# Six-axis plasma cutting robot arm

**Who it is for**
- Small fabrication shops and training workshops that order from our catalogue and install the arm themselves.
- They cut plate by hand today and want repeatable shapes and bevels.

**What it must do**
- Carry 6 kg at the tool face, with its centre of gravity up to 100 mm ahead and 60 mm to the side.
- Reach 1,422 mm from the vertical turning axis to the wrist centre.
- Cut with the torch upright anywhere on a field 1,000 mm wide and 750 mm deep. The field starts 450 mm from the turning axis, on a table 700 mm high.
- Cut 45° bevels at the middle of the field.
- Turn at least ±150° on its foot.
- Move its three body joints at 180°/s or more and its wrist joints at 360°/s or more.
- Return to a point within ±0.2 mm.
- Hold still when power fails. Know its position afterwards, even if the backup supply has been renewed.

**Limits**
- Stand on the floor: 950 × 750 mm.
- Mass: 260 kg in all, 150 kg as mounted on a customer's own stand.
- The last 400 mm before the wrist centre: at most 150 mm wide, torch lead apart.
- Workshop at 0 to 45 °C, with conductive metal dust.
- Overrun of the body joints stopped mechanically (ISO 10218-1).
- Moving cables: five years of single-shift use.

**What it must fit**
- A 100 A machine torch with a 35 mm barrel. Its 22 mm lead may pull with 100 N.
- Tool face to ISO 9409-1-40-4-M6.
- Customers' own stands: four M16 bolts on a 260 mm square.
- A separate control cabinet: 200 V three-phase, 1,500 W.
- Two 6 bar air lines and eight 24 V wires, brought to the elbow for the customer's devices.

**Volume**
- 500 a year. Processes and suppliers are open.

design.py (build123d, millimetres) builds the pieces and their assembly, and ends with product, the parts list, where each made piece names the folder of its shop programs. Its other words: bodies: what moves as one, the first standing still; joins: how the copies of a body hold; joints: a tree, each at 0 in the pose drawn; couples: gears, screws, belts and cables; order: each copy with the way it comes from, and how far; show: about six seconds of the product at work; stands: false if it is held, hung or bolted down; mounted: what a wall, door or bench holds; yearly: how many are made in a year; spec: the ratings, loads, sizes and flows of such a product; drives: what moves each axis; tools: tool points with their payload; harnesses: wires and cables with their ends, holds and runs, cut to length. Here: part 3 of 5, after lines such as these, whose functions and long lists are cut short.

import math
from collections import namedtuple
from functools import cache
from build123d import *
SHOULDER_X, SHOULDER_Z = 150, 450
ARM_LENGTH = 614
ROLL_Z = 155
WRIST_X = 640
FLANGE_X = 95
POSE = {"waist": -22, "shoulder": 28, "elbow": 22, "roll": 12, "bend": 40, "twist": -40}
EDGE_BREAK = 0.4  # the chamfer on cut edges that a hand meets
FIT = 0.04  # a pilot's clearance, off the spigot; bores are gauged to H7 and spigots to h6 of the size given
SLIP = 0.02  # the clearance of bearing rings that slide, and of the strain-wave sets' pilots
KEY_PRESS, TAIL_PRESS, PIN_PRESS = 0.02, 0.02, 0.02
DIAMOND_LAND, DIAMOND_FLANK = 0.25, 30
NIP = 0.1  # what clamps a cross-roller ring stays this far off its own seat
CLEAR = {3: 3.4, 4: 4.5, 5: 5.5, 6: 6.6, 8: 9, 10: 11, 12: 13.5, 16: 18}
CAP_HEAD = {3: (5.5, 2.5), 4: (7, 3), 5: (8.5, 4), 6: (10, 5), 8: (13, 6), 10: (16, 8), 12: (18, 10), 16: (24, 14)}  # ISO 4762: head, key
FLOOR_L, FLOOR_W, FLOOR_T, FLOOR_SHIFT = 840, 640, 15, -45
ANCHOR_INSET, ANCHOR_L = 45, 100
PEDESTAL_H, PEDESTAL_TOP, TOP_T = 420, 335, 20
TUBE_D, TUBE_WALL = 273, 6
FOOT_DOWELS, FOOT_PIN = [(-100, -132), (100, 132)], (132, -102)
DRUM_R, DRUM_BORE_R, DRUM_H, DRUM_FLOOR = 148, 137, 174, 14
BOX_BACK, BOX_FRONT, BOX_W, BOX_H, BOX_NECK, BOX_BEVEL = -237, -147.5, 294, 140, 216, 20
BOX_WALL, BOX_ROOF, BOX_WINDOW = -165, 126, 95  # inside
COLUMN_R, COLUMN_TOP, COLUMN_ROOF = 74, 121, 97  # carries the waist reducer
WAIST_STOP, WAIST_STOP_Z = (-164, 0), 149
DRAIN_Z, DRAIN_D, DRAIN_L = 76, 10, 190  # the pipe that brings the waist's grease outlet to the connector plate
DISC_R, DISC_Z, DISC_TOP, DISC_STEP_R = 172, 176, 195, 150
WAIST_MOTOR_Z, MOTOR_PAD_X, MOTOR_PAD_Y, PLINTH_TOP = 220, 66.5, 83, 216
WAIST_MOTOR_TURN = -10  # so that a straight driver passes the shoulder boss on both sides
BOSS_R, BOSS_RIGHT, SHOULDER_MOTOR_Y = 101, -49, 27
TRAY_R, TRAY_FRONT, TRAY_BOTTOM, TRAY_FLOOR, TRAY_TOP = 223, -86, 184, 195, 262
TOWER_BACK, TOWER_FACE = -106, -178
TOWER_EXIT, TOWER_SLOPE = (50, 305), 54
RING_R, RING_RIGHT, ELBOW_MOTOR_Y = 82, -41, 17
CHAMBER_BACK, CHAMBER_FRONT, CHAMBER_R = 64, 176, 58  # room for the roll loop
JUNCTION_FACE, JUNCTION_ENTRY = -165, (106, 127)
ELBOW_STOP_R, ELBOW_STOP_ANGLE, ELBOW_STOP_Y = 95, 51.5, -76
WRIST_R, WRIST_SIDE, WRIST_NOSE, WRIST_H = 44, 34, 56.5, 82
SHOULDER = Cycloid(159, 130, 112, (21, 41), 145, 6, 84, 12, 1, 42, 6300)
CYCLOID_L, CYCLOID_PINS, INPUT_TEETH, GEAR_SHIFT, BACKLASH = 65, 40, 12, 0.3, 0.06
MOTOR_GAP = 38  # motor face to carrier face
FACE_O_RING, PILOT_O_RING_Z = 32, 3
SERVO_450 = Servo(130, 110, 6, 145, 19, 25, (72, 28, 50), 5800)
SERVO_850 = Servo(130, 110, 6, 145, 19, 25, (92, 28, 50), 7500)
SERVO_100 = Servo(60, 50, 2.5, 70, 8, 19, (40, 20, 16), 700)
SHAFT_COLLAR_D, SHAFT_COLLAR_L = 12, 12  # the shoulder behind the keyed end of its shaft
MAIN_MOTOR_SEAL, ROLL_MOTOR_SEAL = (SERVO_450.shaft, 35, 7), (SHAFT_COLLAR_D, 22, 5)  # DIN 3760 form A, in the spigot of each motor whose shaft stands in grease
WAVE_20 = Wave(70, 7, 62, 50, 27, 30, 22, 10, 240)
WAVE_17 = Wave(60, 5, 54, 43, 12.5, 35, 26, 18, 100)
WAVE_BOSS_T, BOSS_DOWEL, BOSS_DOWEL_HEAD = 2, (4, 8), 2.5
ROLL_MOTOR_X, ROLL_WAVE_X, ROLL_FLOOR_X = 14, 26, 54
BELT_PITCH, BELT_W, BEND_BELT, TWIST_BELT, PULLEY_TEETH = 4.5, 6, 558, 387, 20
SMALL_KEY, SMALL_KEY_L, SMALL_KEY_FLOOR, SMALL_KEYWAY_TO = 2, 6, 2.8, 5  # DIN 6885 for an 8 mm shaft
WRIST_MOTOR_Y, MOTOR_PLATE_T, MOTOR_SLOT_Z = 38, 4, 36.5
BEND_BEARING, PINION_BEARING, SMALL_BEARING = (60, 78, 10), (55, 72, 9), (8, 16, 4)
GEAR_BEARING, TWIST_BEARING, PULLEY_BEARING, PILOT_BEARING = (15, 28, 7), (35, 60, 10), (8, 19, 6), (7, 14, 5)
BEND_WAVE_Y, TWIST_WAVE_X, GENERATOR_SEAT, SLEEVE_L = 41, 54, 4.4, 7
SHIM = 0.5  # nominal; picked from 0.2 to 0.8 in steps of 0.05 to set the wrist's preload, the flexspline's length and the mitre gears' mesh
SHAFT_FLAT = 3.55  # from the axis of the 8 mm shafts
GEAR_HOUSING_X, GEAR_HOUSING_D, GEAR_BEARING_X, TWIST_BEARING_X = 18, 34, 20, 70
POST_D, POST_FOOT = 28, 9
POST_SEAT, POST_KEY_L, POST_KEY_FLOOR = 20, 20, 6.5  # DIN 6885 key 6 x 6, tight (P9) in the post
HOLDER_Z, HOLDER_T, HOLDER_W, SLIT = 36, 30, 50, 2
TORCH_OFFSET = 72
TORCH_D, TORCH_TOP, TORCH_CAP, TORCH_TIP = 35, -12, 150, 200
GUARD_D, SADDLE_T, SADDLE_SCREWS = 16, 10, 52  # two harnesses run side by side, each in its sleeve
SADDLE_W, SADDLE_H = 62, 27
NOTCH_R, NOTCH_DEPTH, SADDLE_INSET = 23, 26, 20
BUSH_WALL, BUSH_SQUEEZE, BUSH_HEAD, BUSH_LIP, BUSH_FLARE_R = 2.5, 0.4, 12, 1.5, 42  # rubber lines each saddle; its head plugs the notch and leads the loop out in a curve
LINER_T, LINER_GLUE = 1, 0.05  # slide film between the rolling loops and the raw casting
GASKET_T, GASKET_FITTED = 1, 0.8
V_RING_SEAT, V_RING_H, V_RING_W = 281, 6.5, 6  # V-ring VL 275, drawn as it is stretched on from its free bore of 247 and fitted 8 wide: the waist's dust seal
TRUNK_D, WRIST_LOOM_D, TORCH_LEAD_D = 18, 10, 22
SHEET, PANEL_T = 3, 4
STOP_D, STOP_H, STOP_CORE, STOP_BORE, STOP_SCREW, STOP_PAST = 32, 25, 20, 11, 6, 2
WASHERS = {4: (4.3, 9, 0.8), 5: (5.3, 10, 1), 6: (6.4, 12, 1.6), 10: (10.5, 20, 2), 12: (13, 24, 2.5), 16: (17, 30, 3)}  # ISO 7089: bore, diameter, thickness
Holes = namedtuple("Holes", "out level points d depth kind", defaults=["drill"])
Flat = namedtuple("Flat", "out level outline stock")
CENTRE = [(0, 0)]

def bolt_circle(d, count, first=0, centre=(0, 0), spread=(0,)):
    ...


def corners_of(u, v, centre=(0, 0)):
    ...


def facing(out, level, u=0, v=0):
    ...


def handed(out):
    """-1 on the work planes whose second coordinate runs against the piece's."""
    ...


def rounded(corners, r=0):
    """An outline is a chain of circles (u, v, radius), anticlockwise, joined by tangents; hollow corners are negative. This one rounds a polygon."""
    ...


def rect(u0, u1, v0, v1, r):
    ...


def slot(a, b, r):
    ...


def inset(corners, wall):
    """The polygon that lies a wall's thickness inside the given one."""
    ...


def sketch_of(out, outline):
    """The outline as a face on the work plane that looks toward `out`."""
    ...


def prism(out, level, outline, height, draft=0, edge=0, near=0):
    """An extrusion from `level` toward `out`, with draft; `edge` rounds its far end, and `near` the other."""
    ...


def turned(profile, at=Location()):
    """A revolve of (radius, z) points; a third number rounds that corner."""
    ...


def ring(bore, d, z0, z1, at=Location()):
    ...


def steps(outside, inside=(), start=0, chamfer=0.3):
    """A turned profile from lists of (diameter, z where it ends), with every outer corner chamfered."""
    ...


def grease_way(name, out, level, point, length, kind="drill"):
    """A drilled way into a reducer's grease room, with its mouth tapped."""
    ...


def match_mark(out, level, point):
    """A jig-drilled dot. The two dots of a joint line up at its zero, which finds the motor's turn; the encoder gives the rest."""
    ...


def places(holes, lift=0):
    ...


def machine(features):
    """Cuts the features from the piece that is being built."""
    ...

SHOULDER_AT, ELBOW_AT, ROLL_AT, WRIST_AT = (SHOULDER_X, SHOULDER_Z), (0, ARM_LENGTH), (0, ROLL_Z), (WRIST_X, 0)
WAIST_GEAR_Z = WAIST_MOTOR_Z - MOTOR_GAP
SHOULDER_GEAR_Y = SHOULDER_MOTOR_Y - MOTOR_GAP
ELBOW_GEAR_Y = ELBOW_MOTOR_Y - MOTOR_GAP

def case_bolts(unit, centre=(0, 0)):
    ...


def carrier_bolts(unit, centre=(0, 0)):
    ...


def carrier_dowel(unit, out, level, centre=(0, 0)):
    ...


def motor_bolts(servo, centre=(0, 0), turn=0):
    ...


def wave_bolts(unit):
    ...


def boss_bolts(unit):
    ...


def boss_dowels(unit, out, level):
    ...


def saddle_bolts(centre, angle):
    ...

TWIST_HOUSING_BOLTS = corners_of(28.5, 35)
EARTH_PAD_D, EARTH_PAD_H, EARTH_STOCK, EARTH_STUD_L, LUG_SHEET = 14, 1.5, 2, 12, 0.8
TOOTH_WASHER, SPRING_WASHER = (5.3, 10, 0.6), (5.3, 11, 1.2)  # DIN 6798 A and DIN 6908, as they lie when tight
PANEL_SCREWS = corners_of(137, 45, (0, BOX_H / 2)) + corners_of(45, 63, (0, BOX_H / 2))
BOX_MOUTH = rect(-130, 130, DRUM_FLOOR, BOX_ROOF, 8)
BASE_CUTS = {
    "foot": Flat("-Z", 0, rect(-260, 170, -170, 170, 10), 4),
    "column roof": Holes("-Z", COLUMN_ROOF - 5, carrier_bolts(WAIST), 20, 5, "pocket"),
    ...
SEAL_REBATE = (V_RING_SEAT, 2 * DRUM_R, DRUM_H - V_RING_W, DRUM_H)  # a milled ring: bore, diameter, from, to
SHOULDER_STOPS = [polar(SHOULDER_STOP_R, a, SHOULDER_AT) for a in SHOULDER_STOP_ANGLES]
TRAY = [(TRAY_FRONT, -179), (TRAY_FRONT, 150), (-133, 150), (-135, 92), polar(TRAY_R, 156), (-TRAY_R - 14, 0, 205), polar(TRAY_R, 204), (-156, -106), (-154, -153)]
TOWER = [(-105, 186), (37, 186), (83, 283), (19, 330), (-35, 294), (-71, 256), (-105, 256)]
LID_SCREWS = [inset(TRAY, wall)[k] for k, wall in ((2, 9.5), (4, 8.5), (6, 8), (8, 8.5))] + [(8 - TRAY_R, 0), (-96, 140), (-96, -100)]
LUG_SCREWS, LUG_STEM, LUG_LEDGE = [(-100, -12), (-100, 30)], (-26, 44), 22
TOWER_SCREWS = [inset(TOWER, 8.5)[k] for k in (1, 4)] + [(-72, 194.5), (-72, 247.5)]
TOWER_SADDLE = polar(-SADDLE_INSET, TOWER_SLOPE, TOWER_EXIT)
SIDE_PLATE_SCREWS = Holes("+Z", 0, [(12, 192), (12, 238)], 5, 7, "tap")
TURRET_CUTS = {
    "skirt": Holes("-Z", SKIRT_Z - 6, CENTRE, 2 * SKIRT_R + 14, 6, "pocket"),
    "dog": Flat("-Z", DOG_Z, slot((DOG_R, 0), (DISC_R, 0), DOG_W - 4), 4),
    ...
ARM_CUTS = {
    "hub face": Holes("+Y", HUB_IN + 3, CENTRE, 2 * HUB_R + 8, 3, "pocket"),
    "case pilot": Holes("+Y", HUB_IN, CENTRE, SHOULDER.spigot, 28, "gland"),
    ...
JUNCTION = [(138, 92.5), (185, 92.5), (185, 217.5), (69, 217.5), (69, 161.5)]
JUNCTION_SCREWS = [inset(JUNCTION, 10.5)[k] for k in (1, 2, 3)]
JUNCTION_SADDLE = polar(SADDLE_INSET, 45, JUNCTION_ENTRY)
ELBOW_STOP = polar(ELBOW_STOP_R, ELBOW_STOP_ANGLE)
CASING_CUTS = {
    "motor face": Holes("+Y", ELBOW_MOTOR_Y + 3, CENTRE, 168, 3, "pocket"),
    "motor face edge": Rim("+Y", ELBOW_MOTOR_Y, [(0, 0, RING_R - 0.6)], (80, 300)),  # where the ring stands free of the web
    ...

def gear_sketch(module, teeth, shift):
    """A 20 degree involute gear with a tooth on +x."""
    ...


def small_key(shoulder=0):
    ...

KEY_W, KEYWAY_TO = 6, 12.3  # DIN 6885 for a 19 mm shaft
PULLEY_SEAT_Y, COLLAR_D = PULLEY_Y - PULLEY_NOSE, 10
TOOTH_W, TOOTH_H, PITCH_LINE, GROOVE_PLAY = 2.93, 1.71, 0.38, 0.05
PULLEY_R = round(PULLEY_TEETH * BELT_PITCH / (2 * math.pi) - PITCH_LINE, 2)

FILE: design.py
TWIST_D, TWIST_FLANGE_T, TWIST_CAP_SCREWS = 80, 16, bolt_circle(68.5, 4, 45)
TWIST_HOUSING_L = TWIST_BEARING_X + TWIST_BEARING[2] + 1 - WRIST_NOSE
TWIST_FLANGE = rect(-WRIST_H / 2, WRIST_H / 2, -WRIST_H / 2, WRIST_H / 2, 9)
# The housing carries both circular spline and flexspline. They are meshed on the bench, round and in view; the wave generator enters last, turned slowly by its gear
TWIST_RING_Z = TWIST_WAVE_X + WAVE_17.ring_t - WRIST_NOSE
TWIST_HOUSING_CUTS = {
    "bearing seat": Holes("+Z", TWIST_HOUSING_L, CENTRE, TWIST_BEARING[1], TWIST_BEARING[2] + 1, "seat"),
    "shoulder": Holes("+Z", TWIST_BEARING_X - WRIST_NOSE, CENTRE, 53, 1.5, "pocket"),
    "cup room": Holes("+Z", TWIST_BEARING_X - WRIST_NOSE, CENTRE, WAVE_17.cup + 3, TWIST_BEARING_X - WRIST_NOSE + 1, "pocket"),
    "ring pilot": Holes("-Z", 0, CENTRE, WAVE_17.d, TWIST_RING_Z, "seat"),
    "ring screws": Holes("-Z", TWIST_RING_Z, wave_bolts(WAVE_17), 3, 6.5, "tap"),
    "screws": Holes("-Z", 0, TWIST_HOUSING_BOLTS, CLEAR[5], TWIST_FLANGE_T),
    "cap screws": Holes("+Z", TWIST_HOUSING_L, TWIST_CAP_SCREWS, 4, 10, "tap"),
    **grease_way("grease inlet", "+Y", WRIST_H / 2, (0, 10), 19),
    **grease_way("grease vent", "-Y", -WRIST_H / 2, (0, 10), 19),  # also vents the mitre gears, through their open bearings
}


def make_twist_housing():
    with BuildPart() as part:
        extrude(sketch_of("+Z", TWIST_FLANGE), TWIST_FLANGE_T)
        Cylinder(TWIST_D / 2, TWIST_HOUSING_L, align=(Align.CENTER, Align.CENTER, Align.MIN))
        machine(TWIST_HOUSING_CUTS)
    return part.part


TWIST_CAP_X, TWIST_CAP_T = TWIST_BEARING_X + TWIST_BEARING[2], 8.5
TWIST_CAP = steps([(TWIST_BEARING[1] - FIT, 1 + NIP), (TWIST_D, TWIST_CAP_T)], [(53, TWIST_CAP_T - 4), (58, TWIST_CAP_T)], chamfer=0.8)
TWIST_CAP_CUTS = {
    "screws": Holes("+Z", TWIST_CAP_T, TWIST_CAP_SCREWS, CLEAR[4], TWIST_CAP_T - 1),
    "heads": Holes("+Z", TWIST_CAP_T, TWIST_CAP_SCREWS, 7.5, 4.5, "pocket"),
    "twist mark": match_mark("-Y", -TWIST_D / 2, (0, 5)),
}


def make_twist_bearing_cover():
    with BuildPart() as part:
        add(turned(TWIST_CAP))
        machine(TWIST_CAP_CUTS)
    return part.part


OUTPUT_X, TOOL_FLANGE_L = TWIST_WAVE_X + WAVE_17.length, 18
OUTPUT_L = FLANGE_X - TOOL_FLANGE_L - OUTPUT_X - NIP
OUTPUT_SHAFT = steps([(WAVE_17.pilot - SLIP, 0), (42, TWIST_BEARING_X - OUTPUT_X), (TWIST_BEARING[0], OUTPUT_L)], start=-1.8)
OUTPUT_SHAFT_CUTS = {"screws": Holes("+Z", OUTPUT_L, boss_bolts(WAVE_17), CLEAR[4], OUTPUT_L)}


def make_output_shaft():
    with BuildPart() as part:
        add(turned(OUTPUT_SHAFT))
        machine(OUTPUT_SHAFT_CUTS)
    return part.part


# The tool face is ISO 9409-1-40-4-M6: spigot 50 h6, recess 25 H7, dowel hole 6 H7
TOOL_SPIGOT, TOOL_RECESS, TOOL_BOLTS, TOOL_DOWEL = 50, 25, bolt_circle(40, 4, 45), [(0, 20)]
TOOL_FLANGE = steps([(TWIST_BEARING[0], TWIST_CAP_X - FLANGE_X), (42, TWIST_CAP_X + 1 - FLANGE_X), (TOOL_SPIGOT, 0)], [(0, -6), (TOOL_RECESS, 0)], start=-TOOL_FLANGE_L)
TOOL_FLANGE_CUTS = {
    "tool bolts": Holes("+Z", 0, TOOL_BOLTS, 6, 9, "tap"),
    "dowel": Holes("+Z", 0, TOOL_DOWEL, 6, 6, "seat"),
    "shaft screws": Holes("-Z", -TOOL_FLANGE_L, boss_bolts(WAVE_17), 4, 8.5, "tap"),
    "twist mark": match_mark("-Y", -TOOL_SPIGOT / 2, (0, -3)),
}


def make_tool_flange():
    with BuildPart() as part:
        add(turned(TOOL_FLANGE))
        machine(TOOL_FLANGE_CUTS)
    return part.part


# The holder sits on a shoulder and a key, so that it goes back to the same place; the knob takes up the play, and an end washer keeps it on
POST_L, POST_KEY_Z, END_WASHER = HOLDER_Z + HOLDER_T - 0.5, HOLDER_Z + HOLDER_T / 2, (9, 28, 3)
TORCH_POST = steps([(TOOL_RECESS - FIT, 0), (52, POST_FOOT), (POST_D, HOLDER_Z), (POST_SEAT - SLIP, POST_L)], start=-4, chamfer=0.5)
TORCH_POST_CUTS = {
    "bolts": Holes("-Z", 0, TOOL_BOLTS, CLEAR[6], POST_FOOT),
    "dowel": Holes("-Z", 0, TOOL_DOWEL, 6, POST_FOOT, "ream"),
    "keyway": Flat("+X", POST_KEY_FLOOR, slot(*bolt_circle(POST_KEY_L - KEY_W, 2, 90, (0, POST_KEY_Z)), (KEY_W - KEY_PRESS) / 2), POST_SEAT / 2 - POST_KEY_FLOOR),
    "end screw": Holes("+Z", POST_L, CENTRE, 8, 15, "tap"),
}


def make_torch_post():
    with BuildPart() as part:
        add(turned(TORCH_POST))
        machine(TORCH_POST_CUTS)
    return part.part


HOLDER_ENDS = (-32, TORCH_OFFSET + 48)
HOLDER = rounded([(HOLDER_ENDS[0], -HOLDER_W / 2, 4), (HOLDER_ENDS[1], -HOLDER_W / 2), (HOLDER_ENDS[1], HOLDER_W / 2), (HOLDER_ENDS[0], HOLDER_W / 2, 4)], 3)
HOLDER_SLITS = [(HOLDER_ENDS[0], 2 - POST_SEAT / 2), (HOLDER_ENDS[1], TORCH_OFFSET + TORCH_D / 2 - 2)]
HOLDER_SCREWS = [(-22, HOLDER_T / 2), (TORCH_OFFSET + 30, HOLDER_T / 2)]
HOLDER_KEYWAY_TO = 15.5
HOLDER_CUTS = {
    "post bore": Holes("-Z", 0, CENTRE, POST_SEAT, HOLDER_T + 0.5, "seat"),
    "torch bore": Holes("-Z", 0, [(TORCH_OFFSET, 0)], TORCH_D, HOLDER_T + 0.5, "seat"),
    "relief": Flat("-Z", HOLDER_T + 0.5, slot((20, 0), (38, 0), 6), HOLDER_T + 0.5),  # carries the slit on past bore and keyway, so that fingers close the jaws
    "screw ways": Holes("-Y", -HOLDER_W / 2, HOLDER_SCREWS, CLEAR[6], (HOLDER_W - SLIT) / 2),
    "screw threads": Holes("+Y", HOLDER_W / 2, HOLDER_SCREWS, 6, (HOLDER_W - SLIT) / 2, "thread"),
}


def make_torch_holder():
    with BuildPart() as part:
        extrude(sketch_of("+Z", HOLDER), HOLDER_T)
        for end, bore in HOLDER_SLITS:
            with Locations(((end + bore) / 2, 0, HOLDER_T / 2)):
                Box(abs(end - bore), SLIT, HOLDER_T, mode=Mode.SUBTRACT)
        Box(HOLDER_KEYWAY_TO, KEY_W, HOLDER_T, align=(Align.MIN, Align.CENTER, Align.MIN), mode=Mode.SUBTRACT)
        machine(HOLDER_CUTS)
    return part.part


# ---------------------------------------------------------------- plate and sheet

# holes: (diameter, points) and windows: outlines, both cut by the laser; drilled: what is drilled and tapped afterwards
Plate = namedtuple("Plate", "t outline holes windows drilled", defaults=[(), (), {}])

SOCKETS = [(92, 70), (34, 70)]  # power, encoders; size 16B bulkhead housings
SOCKET_SCREWS = [p for centre in SOCKETS for p in corners_of(16, 51.5, centre)]
BATTERY_AT, HATCH_W, HATCH_H = (-84, 70), 66, 96
BATTERY_PLATE_SCREWS = corners_of(39, 40)
BOARD_W, BOARD_H, BOARD_T, BOARD_AT, BOARD_HOLES, STANDOFF_L = 56, 32, 1.6, (0, 28), corners_of(24, 12), 8
BATTERY_CLIP_AT = (0, -38)
BASE_PORTS = [(-25, 28), (-2, 48), (-20, 106)]  # two air inlets and the user's socket
ARM_PORTS = [(158, 178), (158, 148), (106, 184)]
LID_GROMMET, LID_GROMMET_D = (-110, 116), 20
DRAIN_GROMMET_D = 16
HOOD_X, HOOD_Y, HOOD_FOOT, HOOD_H, HOOD_T = (-134, -88), (66, 151), 18, 45, 2
HOOD_SCREWS = [(x, HOOD_Y[0] - 10) for x in (-126, -106)]
ANCHORS = corners_of(FLOOR_L / 2 - ANCHOR_INSET, FLOOR_W / 2 - ANCHOR_INSET)
LEAD_CLIP_AT = (8, 150)


def ports(points, t):
    return Holes("+Z", t, points, 16, t, "thread")  # M16 x 1


def keyhole(outline, centre, d, neck=14):
    """The outline with a hole that is open to its first side, so that the plate comes off a laid harness"""
    (u, v), edge = centre, outline[0][0] + outline[0][2]
    lips = [[(edge - 2, v + side * (neck / 2 + 2), 2), (u + 0.4 * d, v + side * (neck / 2 + 1), 1)] for side in (-1, 1)]
    return [outline[0], *lips[0], (u, v, -d / 2), *lips[1][::-1], *outline[1:]]


FLOOR_PLATE = Plate(FLOOR_T, rect(-FLOOR_L / 2, FLOOR_L / 2, -FLOOR_W / 2, FLOOR_W / 2, 8), [(CLEAR[16], ANCHORS)])
TOP_PLATE = Plate(TOP_T, rect(-PEDESTAL_TOP / 2, PEDESTAL_TOP / 2, -PEDESTAL_TOP / 2, PEDESTAL_TOP / 2, 8), [(40, CENTRE)], drilled={
    "bolts": Holes("+Z", TOP_T, BASE_CUTS["foot bolts"].points, 16, TOP_T, "thread"),
    "dowels": Holes("+Z", TOP_T, FOOT_DOWELS, 16, TOP_T, "ream")})
CONNECTOR_PLATE = Plate(PANEL_T, rect(-143, 143, 1, BOX_H - 1, 4), [(CLEAR[5], PANEL_SCREWS), (DRAIN_GROMMET_D, [(0, DRAIN_Z)])],
                        [rect(y - 17.5, y + 17.5, z - 41, z + 41, 2) for y, z in SOCKETS] + [rounded(corners_of(HATCH_W / 2, HATCH_H / 2, BATTERY_AT), 3)], {
    "socket screws": Holes("+Z", PANEL_T, SOCKET_SCREWS, 4, PANEL_T, "thread"),
    "battery plate screws": Holes("+Z", PANEL_T, corners_of(*BATTERY_PLATE_SCREWS[0], BATTERY_AT), 4, PANEL_T, "thread"), "ports": ports(BASE_PORTS, PANEL_T)})

BATTERY_PLATE = Plate(PANEL_T, rect(-45, 45, -56, 56, 4), [(CLEAR[4], BATTERY_PLATE_SCREWS)], drilled={
    "standoffs": Holes("+Z", PANEL_T, corners_of(*BOARD_HOLES[0], BOARD_AT), 4.2, PANEL_T), "clip": Holes("+Z", PANEL_T, [BATTERY_CLIP_AT], 3, PANEL_T, "thread")})
BATTERY_BOARD = Plate(BOARD_T, rect(-BOARD_W / 2, BOARD_W / 2, -BOARD_H / 2, BOARD_H / 2, 2), [(3.2, BOARD_HOLES)])
TRAY_LID = Plate(SHEET, keyhole(rounded(inset(TRAY, 1.5), 10), LID_GROMMET, LID_GROMMET_D), [(CLEAR[5], LID_SCREWS), (CLEAR[10], LUG_SCREWS)],
                 drilled={"hood": Holes("+Z", SHEET, HOOD_SCREWS, 4, SHEET, "thread")})
SIDE_PLATE = Plate(2, rect(5, 50, TRAY_BOTTOM + 1, TRAY_TOP - 8, 3), [(CLEAR[5], SIDE_PLATE_SCREWS.points)])
TOWER_COVER = Plate(SHEET, rounded(TOWER, 8), [(CLEAR[5], TOWER_SCREWS), (CLEAR[4], saddle_bolts(TOWER_SADDLE, TOWER_SLOPE))])
JUNCTION_COVER = Plate(SHEET, rounded(inset(JUNCTION, 2.5), 10), [(CLEAR[4], JUNCTION_SCREWS + saddle_bolts(JUNCTION_SADDLE, 45))], drilled={"ports": ports(ARM_PORTS, SHEET)})
LEAD_BRACKET = Plate(8, rounded([(44, -92), (96, -92), (96, 90), (52, 90), (22, 162), (-8, 162), (-8, 130), (44, 20)], 6), [(CLEAR[6], CASING_CUTS["pad holes"].points[:2])],
                     drilled={"clip": Holes("+Z", 8, [LEAD_CLIP_AT], 5, 8, "thread")})
TONGUE_W, TONGUE_TIP, TONGUE_TIE = 16, 53, 46  # the twist motor's leads are tied to this tongue, under the belt
MOTOR_PLATE = Plate(MOTOR_PLATE_T, rounded([(-31, -41.5), (31, -41.5), (31, -TONGUE_W / 2), (TONGUE_TIP, -TONGUE_W / 2, 2), (TONGUE_TIP, TONGUE_W / 2, 2), (31, TONGUE_W / 2), (31, 41.5), (-31, 41.5)], 5),
                    [(SERVO_100.spigot + 0.2, CENTRE), (6, [(TONGUE_TIE, 0)])],
                    [slot((-2, z), (2, z), CLEAR[4] / 2) for z in (MOTOR_SLOT_Z, -MOTOR_SLOT_Z)],  # slots tension the belt
                    {"motor": Holes("+Z", MOTOR_PLATE_T, motor_bolts(SERVO_100), 4, MOTOR_PLATE_T, "thread")})
BUSH_HALF, BUSH_H = GUARD_D + BUSH_WALL - BUSH_SQUEEZE, GUARD_D + 2 * BUSH_WALL - BUSH_SQUEEZE  # as the saddle squeezes it
SADDLE = Plate(SADDLE_T, rounded([(BUSH_HALF, 0), (SADDLE_W / 2, 0), (SADDLE_W / 2, SADDLE_H, 8), (-SADDLE_W / 2, SADDLE_H, 8), (-SADDLE_W / 2, 0),
                                  (-BUSH_HALF, 0), (-BUSH_HALF, BUSH_H, 10), (BUSH_HALF, BUSH_H, 10)], 1),
               drilled={"screws": Holes("-Y", 0, saddle_bolts((0, SADDLE_T / 2), 90), 4, 10, "tap")})

# Gaskets and liners
CONNECTOR_GASKET = Plate(GASKET_T, CONNECTOR_PLATE.outline, [(CLEAR[5], PANEL_SCREWS)], [BOX_MOUTH])
BATTERY_GASKET = Plate(GASKET_T, BATTERY_PLATE.outline, BATTERY_PLATE.holes, [rounded(corners_of(HATCH_W / 2, HATCH_H / 2), 3)])
TOWER_GASKET = TOWER_COVER._replace(t=GASKET_T)
JUNCTION_GASKET = Plate(GASKET_T, JUNCTION_COVER.outline, JUNCTION_COVER.holes + [(20, ARM_PORTS)])
FLOOR_LINER = Plate(LINER_T, [(0, 0, DRUM_BORE_R - 5.5)], [(2 * COLUMN_R + 19, CENTRE), (CLEAR[5], BASE_CUTS["clip"].points)])
# A strip that is rolled up and stuck to the wall of a bore. Its ends meet at the angle `seam`; notches (from and to which angle, how deep) in its lower edge spare the bore's windows
Liner = namedtuple("Liner", "r low high seam notches")
WELL_LINER = Liner(DRUM_BORE_R - LINER_GLUE, DRUM_FLOOR + 5, DRUM_H - 1, 0, [(135, 225, BOX_ROOF - DRUM_FLOOR - 5)])
CHAMBER_LINER = Liner(CHAMBER_R - LINER_GLUE, CHAMBER_BACK + 4, CHAMBER_FRONT - 4, 190, [(40, 70, 34), (108, 166, 46)])
LINER_GAP = 2  # degrees


def plate(sizes):
    with BuildPart() as part:
        with BuildSketch():
            if len(sizes.outline) == 1:
                Circle(sizes.outline[0][2])
            else:
                add(sketch_of("+Z", sizes.outline))
            for d, points in sizes.holes:
                with Locations(*points):
                    Circle(d / 2, mode=Mode.SUBTRACT)
            for window in sizes.windows:
                add(sketch_of("+Z", window), mode=Mode.SUBTRACT)
        extrude(amount=sizes.t)
        machine(sizes.drilled)
    return part.part


def dressed_plate(sizes, underside=False):
    """A plate that is too large to tumble has its outer edge chamfered."""
    with BuildPart() as part:
        add(plate(sizes))
        faces = part.faces().sort_by(Axis.Z)
        chamfer([edge for face in [faces[-1]] + [faces[0]] * underside for edge in face.outer_wire().edges()], EDGE_BREAK)
    return part.part


def make_floor_plate():
    return dressed_plate(FLOOR_PLATE)


def make_top_plate():
    return dressed_plate(TOP_PLATE, underside=True)


def make_pedestal_tube():
    with BuildPart() as part:
        with BuildSketch():
            Circle(TUBE_D / 2)
            Circle(TUBE_D / 2 - TUBE_WALL, mode=Mode.SUBTRACT)
        extrude(amount=PEDESTAL_H - FLOOR_T - TOP_T)
    return part.part


def make_connector_plate():
    return plate(CONNECTOR_PLATE)


def make_battery_plate():
    return plate(BATTERY_PLATE)


def make_battery_board():
    return plate(BATTERY_BOARD)


def make_tray_lid():
    return dressed_plate(TRAY_LID)


def make_side_plate():
    return plate(SIDE_PLATE)


def make_tower_cover():
    return plate(TOWER_COVER)


def make_junction_cover():
    return plate(JUNCTION_COVER)


def make_lead_bracket():
    return plate(LEAD_BRACKET)


def make_motor_plate():
    return plate(MOTOR_PLATE)


def make_cable_saddle():
    return plate(SADDLE)


def make_connector_gasket():
    return plate(CONNECTOR_GASKET)


def make_battery_gasket():
    return plate(BATTERY_GASKET)


def make_tower_gasket():
    return plate(TOWER_GASKET)


def make_junction_gasket():
    return plate(JUNCTION_GASKET)


def make_floor_liner():
    return plate(FLOOR_LINER)


def liner(sizes):
    def sector(first, last, inner, outer, top, mode):
        with BuildSketch(Plane.XZ.rotated((0, 0, first)), mode=Mode.PRIVATE) as sketch:
            Polygon((inner, sizes.low), (outer, sizes.low), (outer, top), (inner, top), align=None)
        revolve(sketch.sketch, Axis.Z, last - first, mode=mode)

    with BuildPart() as part:
        sector(sizes.seam + LINER_GAP / 2, sizes.seam + 360 - LINER_GAP / 2, sizes.r - LINER_T, sizes.r, sizes.high, Mode.ADD)
        for first, last, depth in sizes.notches:
            sector(first, last, sizes.r - 5, sizes.r + 5, sizes.low + depth, Mode.SUBTRACT)
    return part.part


def make_well_liner():
    return liner(WELL_LINER)


def make_chamber_liner():
    return liner(CHAMBER_LINER)


BUSH_BORES = [(side * GUARD_D / 2, GUARD_D / 2 + BUSH_WALL) for side in (1, -1)]


def make_saddle_bush():
    """Its head begins at z = 0. The knife cuts through which the harnesses are laid in are left off"""
    def arch(more):
        return rounded([(-BUSH_HALF - more, 0), (BUSH_HALF + more, 0), (BUSH_HALF + more, BUSH_H + more, 10 + more), (-BUSH_HALF - more, BUSH_H + more, 10 + more)], 0.5)

    r, back = GUARD_D / 2 - 0.2, -SADDLE_T - BUSH_LIP
    with BuildPart() as bore:
        with BuildSketch(Plane.XZ):
            Polygon((0, back), (r, back), (r, 0), (GUARD_D, 0), (GUARD_D, BUSH_HEAD), (0, BUSH_HEAD), align=None)
            with Locations((r + BUSH_FLARE_R, 0)):
                Circle(BUSH_FLARE_R, mode=Mode.SUBTRACT)
        revolve(axis=Axis.Z)
    with BuildPart() as part:
        add(prism("+Z", 0, rect(-NOTCH_R - BUSH_SQUEEZE, NOTCH_R + BUSH_SQUEEZE, 0, NOTCH_DEPTH + BUSH_SQUEEZE, 0.5), BUSH_HEAD))
        add([prism("-Z", 0, arch(BUSH_SQUEEZE), SADDLE_T), prism("-Z", -SADDLE_T, arch(BUSH_LIP), BUSH_LIP)])
        add([Pos(*centre) * Rot(0, 0, 90) * bore.part for centre in BUSH_BORES], mode=Mode.SUBTRACT)
        with Locations((0, BUSH_BORES[0][1])):
            Box(GUARD_D, 5, 3 * BUSH_HEAD, mode=Mode.SUBTRACT)
    return part.part


# Hood over the motor leads where they leave the tray: a foot, two walls and a roof
HOOD_WINDOW = 26


def make_lead_hood():
    (near, far), t, middle = HOOD_Y, HOOD_T, sum(HOOD_X) / 2
    with BuildPart() as part:
        with BuildSketch(Plane.YZ.offset(HOOD_X[0])):
            with BuildLine():
                FilletPolyline((near - HOOD_FOOT, 0), (near + t, 0), (near + t, HOOD_H / 2), radius=2 * t)
                FilletPolyline((near + t, HOOD_H / 2), (near + t, HOOD_H - t), (far - t, HOOD_H - t), (far - t, 1), radius=t)
                Line((far - t, 1), (far, 1))
                FilletPolyline((far, 1), (far, HOOD_H), (near, HOOD_H), (near, HOOD_H / 2), radius=2 * t)
                FilletPolyline((near, HOOD_H / 2), (near, t), (near - HOOD_FOOT, t), radius=t)
                Line((near - HOOD_FOOT, t), (near - HOOD_FOOT, 0))
            make_face()
        extrude(amount=HOOD_X[1] - HOOD_X[0], dir=(1, 0, 0))
        machine({"screws": Holes("+Z", t, HOOD_SCREWS, CLEAR[4], t), "windows": Holes("-Y", near, [(middle, HOOD_H / 2)], HOOD_WINDOW, far - near)})
    return part.part


# Lifting lug: an upright with an eye, its back at x = 0, and a foot bent forward. It bears four times the robot's weight
LUG_X, LUG_T, LUG_BEND, LUG_FOOT = -138, 10, 20, 52
LUG_HEAD = [(LUG_STEM[1], 146), (-44, 146), (-44, 80), (LUG_STEM[0], 70)]
LUG_EYE, LUG_EYE_D = (-21, 121), 18


def make_lifting_lug():
    knee = LUG_BEND + LUG_T
    with BuildPart() as part:
        with BuildSketch(Plane.XZ):
            with Locations((100, 100)):
                RectangleRounded(200, 200, knee)
            with Locations((100 + LUG_T, 100 + LUG_T)):
                RectangleRounded(200, 200, LUG_BEND, mode=Mode.SUBTRACT)
            Rectangle(LUG_FOOT, 160, align=Align.MIN, mode=Mode.INTERSECT)
        extrude(amount=80, both=True)
        add(prism("+X", -1, rounded([(LUG_STEM[0], -20), (LUG_STEM[1], -20), *LUG_HEAD], 8), LUG_FOOT + 2), mode=Mode.INTERSECT)
        with Locations(*[(x - LUG_X, y, LUG_T) for x, y in LUG_SCREWS]):
            Hole(CLEAR[10] / 2, LUG_T)
        with Locations(facing("+X", LUG_T, *LUG_EYE)):
            Hole(LUG_EYE_D / 2, LUG_T)
    return part.part


# ---------------------------------------------------------------- bought parts

def socket_screw(profile, key, top, depth):
    with BuildPart() as part:
        add(turned(profile))
        with BuildSketch(Plane.XY.offset(top)):
            RegularPolygon(key / 2, 6, major_radius=False)
        extrude(amount=-depth, mode=Mode.SUBTRACT)
    return part.part


def shank(d, length):
    tip = min(0.12 * d, 0.6)
    return [(0, -length), (d / 2 - tip, -length), (d / 2, tip - length), (d / 2, 0)]


@cache
def cap_screw(d, length):
    head, key = CAP_HEAD[d]
    return socket_screw(shank(d, length) + [(head / 2, 0), (head / 2, 0.9 * d), (head / 2 - 0.09 * d, d), (0, d)], key, d, 0.55 * d)


@cache
def washer_screw(d, length):
    _, outside, t = WASHERS[d]
    return cap_screw(d, length) + ring(0, outside, -t, 0)


@cache
def earth_stud():
    """The conical spring washer is drawn as it lies, pressed flat on the plain one."""
    (_, plain, t), (_, cone, spring) = WASHERS[5], SPRING_WASHER
    return cap_screw(5, EARTH_STUD_L) + ring(0, cone, -spring, 0) + ring(0, plain, -spring - t, -spring)


@cache
def button_screw(d, length):
    return socket_screw(shank(d, length) + [(0.95 * d, 0), (0.95 * d, 0.08 * d), (0.8 * d, 0.3 * d), (0.39 * d, 0.55 * d), (0, 0.55 * d)], 0.6 * d, 0.55 * d, 0.33 * d)


def set_screw(d, length):
    return socket_screw(shank(d, length) + [(0, 0)], d / 2, 0, 0.78 * d)


def dowel(d, length):
    return turned(steps([(d, length)], chamfer=d / 10))


def diamond_pin(d, length, head):
    """The shank lies below z 0 and is pressed in; the head slides, and is relieved to two lands that look along y."""
    slope, land = math.tan(math.radians(DIAMOND_FLANK)), DIAMOND_LAND * d
    tip = math.sqrt(d ** 2 - land ** 2) / 2 + land / 2 / slope
    with BuildPart() as part:
        add(turned(steps([(d + PIN_PRESS, 0), (d - SLIP, head)], start=head - length, chamfer=d / 10)))
        with BuildSketch():
            Circle(d)
            Polygon((tip * slope, 0), (0, tip), (-tip * slope, 0), (0, -tip), align=None, mode=Mode.SUBTRACT)
        extrude(amount=head, mode=Mode.SUBTRACT)
    return part.part


def pin_places(holes):
    """A diamond pin's lands stand square to the line from its pilot's axis."""
    return [place * Rot(0, 0, handed(holes.out) * math.degrees(math.atan2(v, u))) for place, (u, v) in zip(places(holes), holes.points)]


def washer(d):
    bore, outside, t = WASHERS[d]
    return ring(bore, outside, 0, t)


@cache
def tooth_washer():
    bore, outside, t = TOOTH_WASHER
    with BuildPart() as part:
        add(ring(bore, outside, 0, t))
        with PolarLocations(outside / 2, 12):
            Box(2.4, 0.6, 4 * t, mode=Mode.SUBTRACT)
    return part.part


SHIMS = {"Pinion shim": (SMALL_BEARING[0], COLLAR_D), "Gear shim": (GEAR_BEARING[0], 18), "Left wrist shim": (BEND_BEARING[0], 65), "Right wrist shim": (PINION_BEARING[0], 60)}


def shim(bore, d):
    return ring(bore + 0.1, d, 0, SHIM)


def o_ring(d):
    """A 2 mm cord for a bore of d."""
    with BuildPart() as part:
        Torus(d / 2 - 1, 1)
    return part.part


def o_ring_groove(d, z):
    return ring(d - 3.2, d + 1, z - 1.35, z + 1.35)


@cache
def bearing_rings(sizes, split=0.5):
    """Inner and outer ring, without the rolling parts between them"""
    bore, d, width = sizes
    race = round(bore + split * (d - bore), 1)
    return ring(bore, race, 0, width), turned(steps([(d, width)], [(race + 0.4, width)]))


def circlip(groove, t):
    with BuildPart() as part:
        with BuildSketch():
            Circle(groove / 2)
            Circle(groove / 2 - 2.2 * t, mode=Mode.SUBTRACT)
            Rectangle(20, 6, align=(Align.MIN, Align.CENTER), mode=Mode.SUBTRACT)
        extrude(amount=t)
    return part.part


def lip_seal(bore, d, width):
    """Its back is at z = 0; the open side with the lip faces the grease."""
    r, lip = d / 2, bore / 2
    return turned([(lip + 1, 0), (r, 0), (r, width), (r - 1.2, width), (r - 1.2, 1.5), (lip + 1.8, 1.5), (lip + 1.2, width), (lip, width), (lip, width - 1)])


def servo_section(servo):
    """Across the motor's body: an octagon, which leaves the corners free for the screws."""
    with BuildSketch() as sketch:
        RegularPolygon(servo.frame / 2 - 1, 8, major_radius=False, rotation=22.5)
        fillet(sketch.vertices(), servo.frame / 6)
    return sketch.sketch


MAIN_FLANGE_T, SMALL_FLANGE_T, MOTOR_O_RING_Z, ENCODER_D = 12, 6, 3, 88
POWER_SOCKET_X, ENCODER_SOCKET_X, SOCKET_THREAD_L = 70, 50, 10


def socket_z(servo):
    """Heights of the power socket on the brake and of the encoder's socket."""
    stator, brake, encoder = servo.lengths
    return -stator - brake / 2, -stator - brake - encoder / 2 + 1.5


def seal_sizes(servo):
    return ROLL_MOTOR_SEAL if servo is SERVO_100 else MAIN_MOTOR_SEAL


def motor_seal(servo):
    """Flush with the spigot; it keeps the reducer's grease from the motor's brake."""
    bore, d, width = seal_sizes(servo)
    return Pos(0, 0, servo.spigot_h - width) * lip_seal(bore, d, width)


@cache
def motor_stator(servo):
    main, length = servo is not SERVO_100, servo.lengths[0]
    _, seal_d, seal_w = seal_sizes(servo)
    with BuildPart() as part:
        with BuildSketch():
            Rectangle(servo.frame, servo.frame)
            Circle(servo.circle / 2 + (10 if main else 5), mode=Mode.INTERSECT)
            with Locations(*motor_bolts(servo)):
                Circle(CLEAR[8 if main else 4] / 2, mode=Mode.SUBTRACT)
        extrude(amount=-(MAIN_FLANGE_T if main else SMALL_FLANGE_T))
        extrude(servo_section(servo), -length)
        add(turned(steps([(servo.spigot - FIT, servo.spigot_h)], start=-2, chamfer=0.5)))
        if main:
            add(o_ring_groove(servo.spigot, MOTOR_O_RING_Z), mode=Mode.SUBTRACT)
            with BuildSketch(Plane.XY.offset(-MAIN_FLANGE_T)):  # cooling ribs
                with PolarLocations(servo.frame / 2 - 1, 4), GridLocations(0, 10, 1, 4):
                    Rectangle(4, 4)
            extrude(amount=MAIN_FLANGE_T - length, mode=Mode.SUBTRACT)
        else:
            add(ring(0, SHAFT_COLLAR_D + 0.1, -10, 10), mode=Mode.SUBTRACT)
        add([ring(0, servo.shaft + 0.1, -length, 10), ring(0, servo.frame / 2 + 1, 6 - length, -8)], mode=Mode.SUBTRACT)
        add(ring(0, seal_d, servo.spigot_h - seal_w, servo.spigot_h), mode=Mode.SUBTRACT)
    return part.part


@cache
def motor_brake(servo):
    stator, brake, _ = servo.lengths
    middle = socket_z(servo)[0]
    with BuildPart() as part:
        extrude(Pos(0, 0, -stator) * servo_section(servo), -brake)
        chamfer(part.faces().sort_by(Axis.Z)[0].edges(), servo.frame / 40)
        add([ring(0, servo.shaft + 1, -stator - brake, -stator), ring(0, servo.frame * 0.6 + 2, middle - 2.3, middle + 2.3)], mode=Mode.SUBTRACT)
        if servo is not SERVO_100:  # M23 socket
            add(prism("+X", 55, rect(-16, 16, middle - 13, middle + 13, 3), POWER_SOCKET_X - 55))
            add(ring(18, 23, 0, SOCKET_THREAD_L, facing("+X", POWER_SOCKET_X, 0, middle)))
            add([facing("-Z", -stator - brake, *p) * cap_screw(5, 4) for p in bolt_circle(106, 4, 45)])  # heads of the tie screws
    return part.part


SMALL_SOCKETS = [(0, 11), (0, -11)]  # power and encoder, in the back of the 100 W motor


@cache
def motor_encoder(servo):
    back, front = -sum(servo.lengths), -sum(servo.lengths[:2])
    with BuildPart() as part:
        if servo is SERVO_100:
            add(turned(steps([(52, front)], start=back, chamfer=1)))
            add([prism("+Z", back, rect(x - 3, x + 3, y - 9, y + 9, 0.5), 5.5) for x, y in SMALL_SOCKETS], mode=Mode.SUBTRACT)
        else:  # M17 socket
            add(ring(0, ENCODER_D, back, front))
            fillet(part.faces().sort_by(Axis.Z)[0].edges(), 16)
            add(prism("+X", 35, rect(-13, 13, socket_z(servo)[1] - 13, socket_z(servo)[1] + 13, 3), ENCODER_SOCKET_X - 35))
            add(ring(13, 17, 0, SOCKET_THREAD_L, facing("+X", ENCODER_SOCKET_X, 0, socket_z(servo)[1])))
        add(ring(0, servo.frame / 2 + 4, front - servo.lengths[2] / 2, front), mode=Mode.SUBTRACT)
    return part.part


@cache
def motor_rotor(servo):
    """Code disc, brake disc, magnets and shaft."""
    d, front, disc = servo.shaft - 0.02, -sum(servo.lengths[:2]), socket_z(servo)[0]
    screw, collar = (4, [(SHAFT_COLLAR_D, SHAFT_COLLAR_L)]) if servo is SERVO_100 else (5, [])
    with BuildPart() as part:
        add(turned(steps([(servo.frame / 2, front - 4), (d, disc - 2), (servo.frame * 0.6, disc + 2), (d, 6.2 - servo.lengths[0]), (servo.frame / 2, -8.2), *collar, (d, servo.shaft_l)], start=front - 6)))
        add(ring(0, screw, servo.shaft_l - 12, servo.shaft_l), mode=Mode.SUBTRACT)
        if servo is SERVO_100:
            add(small_key(SHAFT_COLLAR_L))
        else:
            add(prism("+X", 7, slot((0, 11), (0, 19), KEY_W / 2 - 0.02), 5))
    return part.part


def angled_plug(d):
    """A right-angle circular plug: the nut is on z, the cable leaves along x."""
    with BuildPart() as part:
        add(turned(steps([(d + 5, 16), (d + 2, PLUG_RISE + d / 2 + 2)], [(d, SOCKET_THREAD_L), (0, PLUG_RISE + d / 2 + 2)], chamfer=0.8)))
        add(turned(steps([(d - 1, PLUG_REACH - 12), (d + 1, PLUG_REACH)], chamfer=1), facing("+X", 0, 0, PLUG_RISE)))
    return part.part


PLUG_RISE, PLUG_REACH = 30, 38
CASE_ENDS, ECCENTRIC_D = (10, 57), 24


def case_o_ring_z(unit):
    return 48 if unit is SHOULDER else 15


def carrier_o_ring(unit):
    """Seals the carrier to its link: on the pilot at the shoulder, and round the centre bore at waist and elbow."""
    return Pos(0, 0, PILOT_O_RING_Z) if unit is SHOULDER else Pos(0, 0, CYCLOID_L - 1)


def crank_circle(unit):
    return unit.module * (INPUT_TEETH + unit.crank_teeth)


def crank_places(unit):
    return bolt_circle(crank_circle(unit), 2)


def cycloid_case(unit):
    """The case, with its ring of pins and the two lobed discs that roll in it as one band"""
    with BuildPart() as part:
        add(turned(steps([(unit.spigot - FIT, unit.flange[0]), (unit.d, unit.flange[1]), (unit.spigot - FIT, CASE_ENDS[1])],
                         [(unit.carrier + 0.2, 22.1), (crank_circle(unit) + ECCENTRIC_D + 1, 42.9), (unit.carrier + 0.2, CASE_ENDS[1])], start=CASE_ENDS[0], chamfer=0.5)))
        add(o_ring_groove(unit.spigot, case_o_ring_z(unit)), mode=Mode.SUBTRACT)
        machine({"bolts": Holes("+Z", unit.flange[1], case_bolts(unit), unit.bolt if unit is SHOULDER else CLEAR[unit.bolt], unit.flange[1] - unit.flange[0])})
    return part.part


def carrier_threads(unit):
    return Holes(*(("-Z", 0) if unit is SHOULDER else ("+Z", CYCLOID_L)), carrier_bolts(unit), unit.carrier_bolt, 19)


def carrier_pin(unit):
    return pin_places(carrier_dowel(unit, *carrier_threads(unit)[:2]))[0] * Rot(180, 0, 0)


def cycloid_carrier(unit):
    """The carrier's two flanges, which run in the case's main bearings"""
    with BuildPart() as part:
        add(turned(steps([(unit.carrier - FIT, 22), (crank_circle(unit) + ECCENTRIC_D - 4, 43), (unit.carrier - FIT, CYCLOID_L)], [(22, CYCLOID_L)], chamfer=0.5)))
        machine({"gear pockets": Holes("-Z", 0, crank_places(unit), unit.module * (unit.crank_teeth + 2) + 2, 12.5), "crank bores": Holes("-Z", 0, crank_places(unit), 14.1, 44),
                 "bolts": carrier_threads(unit), "dowel": carrier_dowel(unit, *carrier_threads(unit)[:2])._replace(depth=11)})
        add(o_ring_groove(unit.carrier, PILOT_O_RING_Z) if unit is SHOULDER else ring(FACE_O_RING - 5.4, FACE_O_RING, CYCLOID_L - 1.6, CYCLOID_L), mode=Mode.SUBTRACT)
        add([ring(0, ECCENTRIC_D + 0.1, 21.9, 38.1, Pos(*p)) for p in crank_places(unit)], mode=Mode.SUBTRACT)
    return part.part


def cycloid_crank(unit):
    with BuildPart() as part:
        with BuildSketch(Plane.XY.offset(3)):
            add(gear_sketch(unit.module, unit.crank_teeth, -GEAR_SHIFT), rotation=180 / unit.crank_teeth)
        extrude(amount=8)
        add(turned(steps([(14, 22), (ECCENTRIC_D, 38), (14, 43.9)], start=2)))
    return part.part


@cache
def wave_ring(unit):
    with BuildPart() as part:
        add(turned(steps([(unit.d - SLIP, unit.ring_t)], [(unit.cup + 0.2, unit.ring_t)])))
        machine({"bolts": Holes("+Z", unit.ring_t, wave_bolts(unit), CLEAR[3], unit.ring_t)})
    return part.part


@cache
def flexspline(unit):
    r, floor = unit.cup / 2, unit.length - WAVE_BOSS_T
    with BuildPart() as part:
        add(turned([(r - 0.6, 0.3), (r, 0.3), (r, floor + 0.6), (unit.boss / 2, floor + 0.6), (unit.boss / 2, unit.length), (unit.pilot / 2, unit.length), (unit.pilot / 2, floor), (r - 0.6, floor)]))
        machine({"bolts": Holes("+Z", unit.length, boss_bolts(unit), CLEAR[4], WAVE_BOSS_T), "dowels": boss_dowels(unit, "+Z", unit.length)._replace(kind="drill")})
    return part.part


def generator_hub(unit):
    return SERVO_100.shaft_l - SHAFT_COLLAR_L + 2 * NIP if unit is WAVE_20 else GENERATOR_SEAT


@cache
def wave_generator(unit):
    with BuildPart() as part:
        add([ring(0, unit.cup - 1.4, 0.4, min(unit.ring_t, generator_hub(unit))), ring(0, 14, 0, generator_hub(unit))])
        with BuildSketch():
            Circle(4)
            if unit is WAVE_20:
                Rectangle(SMALL_KEYWAY_TO, SMALL_KEY, align=(Align.MIN, Align.CENTER))
            else:
                with Locations((SHAFT_FLAT + 2.02, 0)):
                    Rectangle(4, 8, mode=Mode.SUBTRACT)
        extrude(amount=generator_hub(unit), mode=Mode.SUBTRACT)
    return part.part


def toothed_belt(span):
    """From a pulley at the origin to one at -span."""
    with BuildSketch() as tooth:
        with Locations((PULLEY_R - TOOTH_H, 0)):
            Rectangle(TOOTH_H + PITCH_LINE, 2 * TOOTH_W, align=(Align.MIN, Align.CENTER))
        for side in (1, -1):
            with Locations((PULLEY_R + PITCH_LINE, side * TOOTH_W / 2)):
                Circle(TOOTH_W, mode=Mode.INTERSECT)
    half = [Rot(0, 0, a) for a in range(-90, 90, 360 // PULLEY_TEETH)] + [Pos(-k * BELT_PITCH, 0) * Rot(0, 0, 90) for k in range(round(span / BELT_PITCH))]
    with BuildPart() as part:
        with BuildSketch():
            with Locations((-span / 2, 0)):
                SlotCenterToCenter(span, 2 * PULLEY_R + 2.2)
                SlotCenterToCenter(span, 2 * PULLEY_R, mode=Mode.SUBTRACT)
            add([end * place * tooth.face() for end in (Location(), Pos(-span, 0) * Rot(0, 0, 180)) for place in half])
        extrude(amount=BELT_W)
    return part.part


CLIP_T = 1.5


def v_ring():
    """The body sits on the drum; the lip runs on the underside of the turret's disc."""
    r, w = V_RING_SEAT / 2, DISC_Z - SEAL_REBATE[2]
    return turned([(r, 0), (r + V_RING_H, 0), (r + V_RING_H, 3.4), (r + 1.6, 3.4), (r + 1.6, 4.6), (r + V_RING_H, w - 1), (r + V_RING_H, w), (r + V_RING_H - 1, w), (r, V_RING_W)])


def clip_eye(d):
    """Where the cable lies in a P-clip whose screw is at the origin."""
    return Vector(d / 2 + 8, 0, d / 2 + CLIP_T)


@cache
def p_clip(d, screw):
    eye = clip_eye(d)
    with BuildPart() as part:
        with BuildSketch(Plane.XZ):
            with Locations((-5, 0)):
                Rectangle(eye.X + 5, CLIP_T, align=Align.MIN)
            with Locations((eye.X, eye.Z)):
                Circle(d / 2 + CLIP_T - 0.1)
                Circle(d / 2, mode=Mode.SUBTRACT)
        extrude(amount=5, both=True)
        Hole(CLEAR[screw] / 2)
    return part.part


def grommet(bore, hole, wall):
    return turned(steps([(hole + 3, -wall), (hole, 0), (hole + 6, 3)], [(bore, 3)], start=-wall - 2, chamfer=0.6))


def stop_sleeve():
    return ring(STOP_CORE + SLIP, STOP_D, 0, STOP_H)


def hex_fitting(profile, flats, height):
    with BuildPart() as part:
        with BuildSketch():
            RegularPolygon(flats / 2, 6, major_radius=False)
            Circle(flats / 2 - 1.2, mode=Mode.SUBTRACT)
        extrude(amount=height)
        add(turned(profile))
    return part.part


def floor_anchor():
    """Drawn as far as the floor; the rest of it is in the concrete"""
    return hex_fitting(shank(16, FLOOR_T) + [(15, 0), (15, 2.5), (11.5, 3), (11.5, 12), (0, 12)], 24, 12)


PORT_DEPTH, PIPE_THREAD = 12, (16.662, 1.337)  # Rc 3/8


def air_port():
    return hex_fitting(steps([(13, -6), (16, 0), (20, 14)], [(5, 2), (PIPE_THREAD[0], 14)], start=-PORT_DEPTH), 21, 10)


def user_socket():
    return turned(steps([(13, -6), (16, 0), (28, 4), (24, 8), (31, 26)], start=-PORT_DEPTH, chamfer=0.6))


def grease_nipple():
    return hex_fitting(steps([(6, 0), (6.4, 3), (4.5, 6), (6.4, 10)], [(1.5, 10)], start=-5, chamfer=0.3), 8, 3)


def grease_plug():
    return socket_screw(shank(10, 8) + [(8, 0), (8, 2.5), (7.5, 3), (0, 3)], 5, 3, 5)


DRAIN_THREAD_L = 10


def drain_cap():
    return hex_fitting(steps([(13, 13)], [(DRAIN_D, DRAIN_THREAD_L - 2), (0, 13)]), 14, 10)


PANEL_SOCKET_T, PANEL_SOCKET_DEPTH = 4, 8


def panel_socket():
    with BuildPart() as part:
        add(prism("+Z", 0, rect(-21.5, 21.5, -56.5, 56.5, 4), PANEL_SOCKET_T))
        add(prism("+Z", 0, rect(-20, 20, -46, 46, 5), 27))
        add(prism("-Z", 0, rect(-17, 17, -40, 40, 2), PANEL_SOCKET_DEPTH))
        add(prism("+Z", 12, rect(-17, 17, -43, 43, 3), 15), mode=Mode.SUBTRACT)
        add(prism("+Z", 14, rect(-4, 28, -47.5, 47.5, 3), 7) - prism("+Z", 14, rect(-10, 25, -45, 45, 2), 7))  # locking lever
        machine({"screws": Holes("+Z", PANEL_SOCKET_T, corners_of(16, 51.5), CLEAR[4], PANEL_SOCKET_T)})
    return part.part


BATTERY_L = 52
TORCH_OUTLET, OUTLET_L = Pos(0, 0, TORCH_TOP) * Rot(0, 100, 0), 32


def plasma_torch():
    with BuildPart() as part:
        add(ring(0, TORCH_D - FIT, TORCH_TOP - 17, TORCH_CAP))
        fillet(part.edges().sort_by(Axis.Z)[0], 12)
        add(ring(0, TORCH_LEAD_D + 3, 0, OUTLET_L, TORCH_OUTLET))
    return part.part


def torch_nozzle():
    return turned([(0, TORCH_CAP), (15, TORCH_CAP), (15, TORCH_TIP - 20), (11, TORCH_TIP - 14), (11, TORCH_TIP - 9), (4, TORCH_TIP), (0.7, TORCH_TIP), (0.7, TORCH_TIP - 6), (0, TORCH_TIP - 6)])


KNOB_THREAD_L = 45


def clamp_knob():
    with BuildPart() as part:
        add(ring(0, 34, 6, 28))
        fillet(part.edges().filter_by(GeomType.CIRCLE), 7)
        add(turned(shank(6, KNOB_THREAD_L) + [(6, 0), (6, 8), (0, 8)]))
    return part.part


# ---------------------------------------------------------------- where everything stands

FLOOR, BASE = Pos(0, FLOOR_SHIFT, 0), Pos(0, 0, PEDESTAL_H)
TURRET = BASE * Rot(0, 0, POSE["waist"])
ARM = TURRET * Pos(SHOULDER_X, 0, SHOULDER_Z) * Rot(0, POSE["shoulder"], 0)
CASING = ARM * Pos(0, 0, ARM_LENGTH) * Rot(0, POSE["elbow"], 0)
ROLL_AXIS = CASING * Pos(0, 0, ROLL_Z)
FOREARM = ROLL_AXIS * Rot(POSE["roll"], 0, 0)
WRIST = FOREARM * Pos(WRIST_X, 0, 0) * Rot(0, POSE["bend"], 0)
TWIST = WRIST * Rot(POSE["twist"], 0, 0)
FLANGE = TWIST * facing("+X", FLANGE_X)

PANEL = BASE * facing("+X", BOX_BACK - GASKET_FITTED - PANEL_T)
HATCH = PANEL * Pos(*BATTERY_AT, -GASKET_FITTED - PANEL_T)
TOWER_LID, JUNCTION_LID = TURRET * facing("-Y", TOWER_FACE - GASKET_FITTED), CASING * facing("-Y", JUNCTION_FACE - GASKET_FITTED)
BOARD = HATCH * Pos(*BOARD_AT, STANDOFF_L)
BATTERY_CLIP = HATCH * Pos(*BATTERY_CLIP_AT, PANEL_T) * Rot(0, 0, 90)

BATTERY = BATTERY_CLIP * Pos(clip_eye(TRUNK_D)) * facing("+Y", -BATTERY_L / 2 - 5)

# The main joints: each motor's case is turned so that its sockets face the harness; its rotor is drawn in mesh with the carrier's gears
WAIST_MOTOR = TURRET * facing("-Z", WAIST_MOTOR_Z) * Rot(0, 0, -90 - WAIST_MOTOR_TURN)
SHOULDER_MOTOR = TURRET * facing("-Y", SHOULDER_MOTOR_Y, *SHOULDER_AT) * Rot(0, 0, 180)
ELBOW_MOTOR = CASING * facing("-Y", ELBOW_MOTOR_Y) * Rot(0, 0, 90)
WAIST_CARRIER, WAIST_CASE = (link * facing("-Z", WAIST_GEAR_Z) for link in (BASE, TURRET))
SHOULDER_CARRIER, SHOULDER_CASE = TURRET * facing("-Y", SHOULDER_GEAR_Y, *SHOULDER_AT), ARM * facing("-Y", SHOULDER_GEAR_Y)
ELBOW_CARRIER, ELBOW_CASE = ARM * facing("-Y", ELBOW_GEAR_Y, *ELBOW_AT), CASING * facing("-Y", ELBOW_GEAR_Y)
WAIST_ROTOR, SHOULDER_ROTOR, ELBOW_ROTOR = (carrier * Pos(0, 0, -MOTOR_GAP) for carrier in (WAIST_CARRIER, SHOULDER_CARRIER, ELBOW_CARRIER))
MAIN_MOTORS = [(WAIST_MOTOR, SERVO_450, 180), (SHOULDER_MOTOR, SERVO_850, 0), (ELBOW_MOTOR, SERVO_450, 180)]
POWER_PLUGS = [at * facing("+X", POWER_SOCKET_X, 0, socket_z(servo)[0]) * Rot(0, 0, turn) for at, servo, turn in MAIN_MOTORS]
ENCODER_PLUGS = [at * facing("+X", ENCODER_SOCKET_X, 0, socket_z(servo)[1]) * Rot(0, 0, turn) for at, servo, turn in MAIN_MOTORS]
STOPS = [BASE * facing("+Z", WAIST_STOP_Z, *WAIST_STOP), *[TURRET * facing("-Y", BOSS_RIGHT, *p) for p in SHOULDER_STOPS], CASING * facing("-Y", ELBOW_STOP_Y, *ELBOW_STOP)]
GREASE_INLETS = [TURRET * places(TURRET_CUTS["waist grease inlet"])[0], CASING * places(CASING_CUTS["grease inlet"])[0]]
GREASE_OUTLETS = [TURRET * places(TURRET_CUTS["shoulder grease outlet"], -0.5)[0], CASING * places(CASING_CUTS["elbow grease outlet"], -0.5)[0]]
DRAIN = BASE * places(BASE_CUTS["drain"], -DRAIN_THREAD_L)[0]
EARTH_POINTS = [link * at for link, seats in ((BASE, BASE_CUTS["earth seats"]), (ARM, ARM_CUTS["earth seat"])) for at in places(seats, -EARTH_STOCK)]
EARTH_LUGS = [at * Pos(0, 0, TOOTH_WASHER[2]) for at in EARTH_POINTS]

# Roll, bend and twist
ROLL_MOTOR, ROLL_WAVE, ROLL_FLEX = ROLL_AXIS * facing("+X", ROLL_MOTOR_X), ROLL_AXIS * facing("+X", ROLL_WAVE_X), FOREARM * facing("+X", ROLL_WAVE_X)
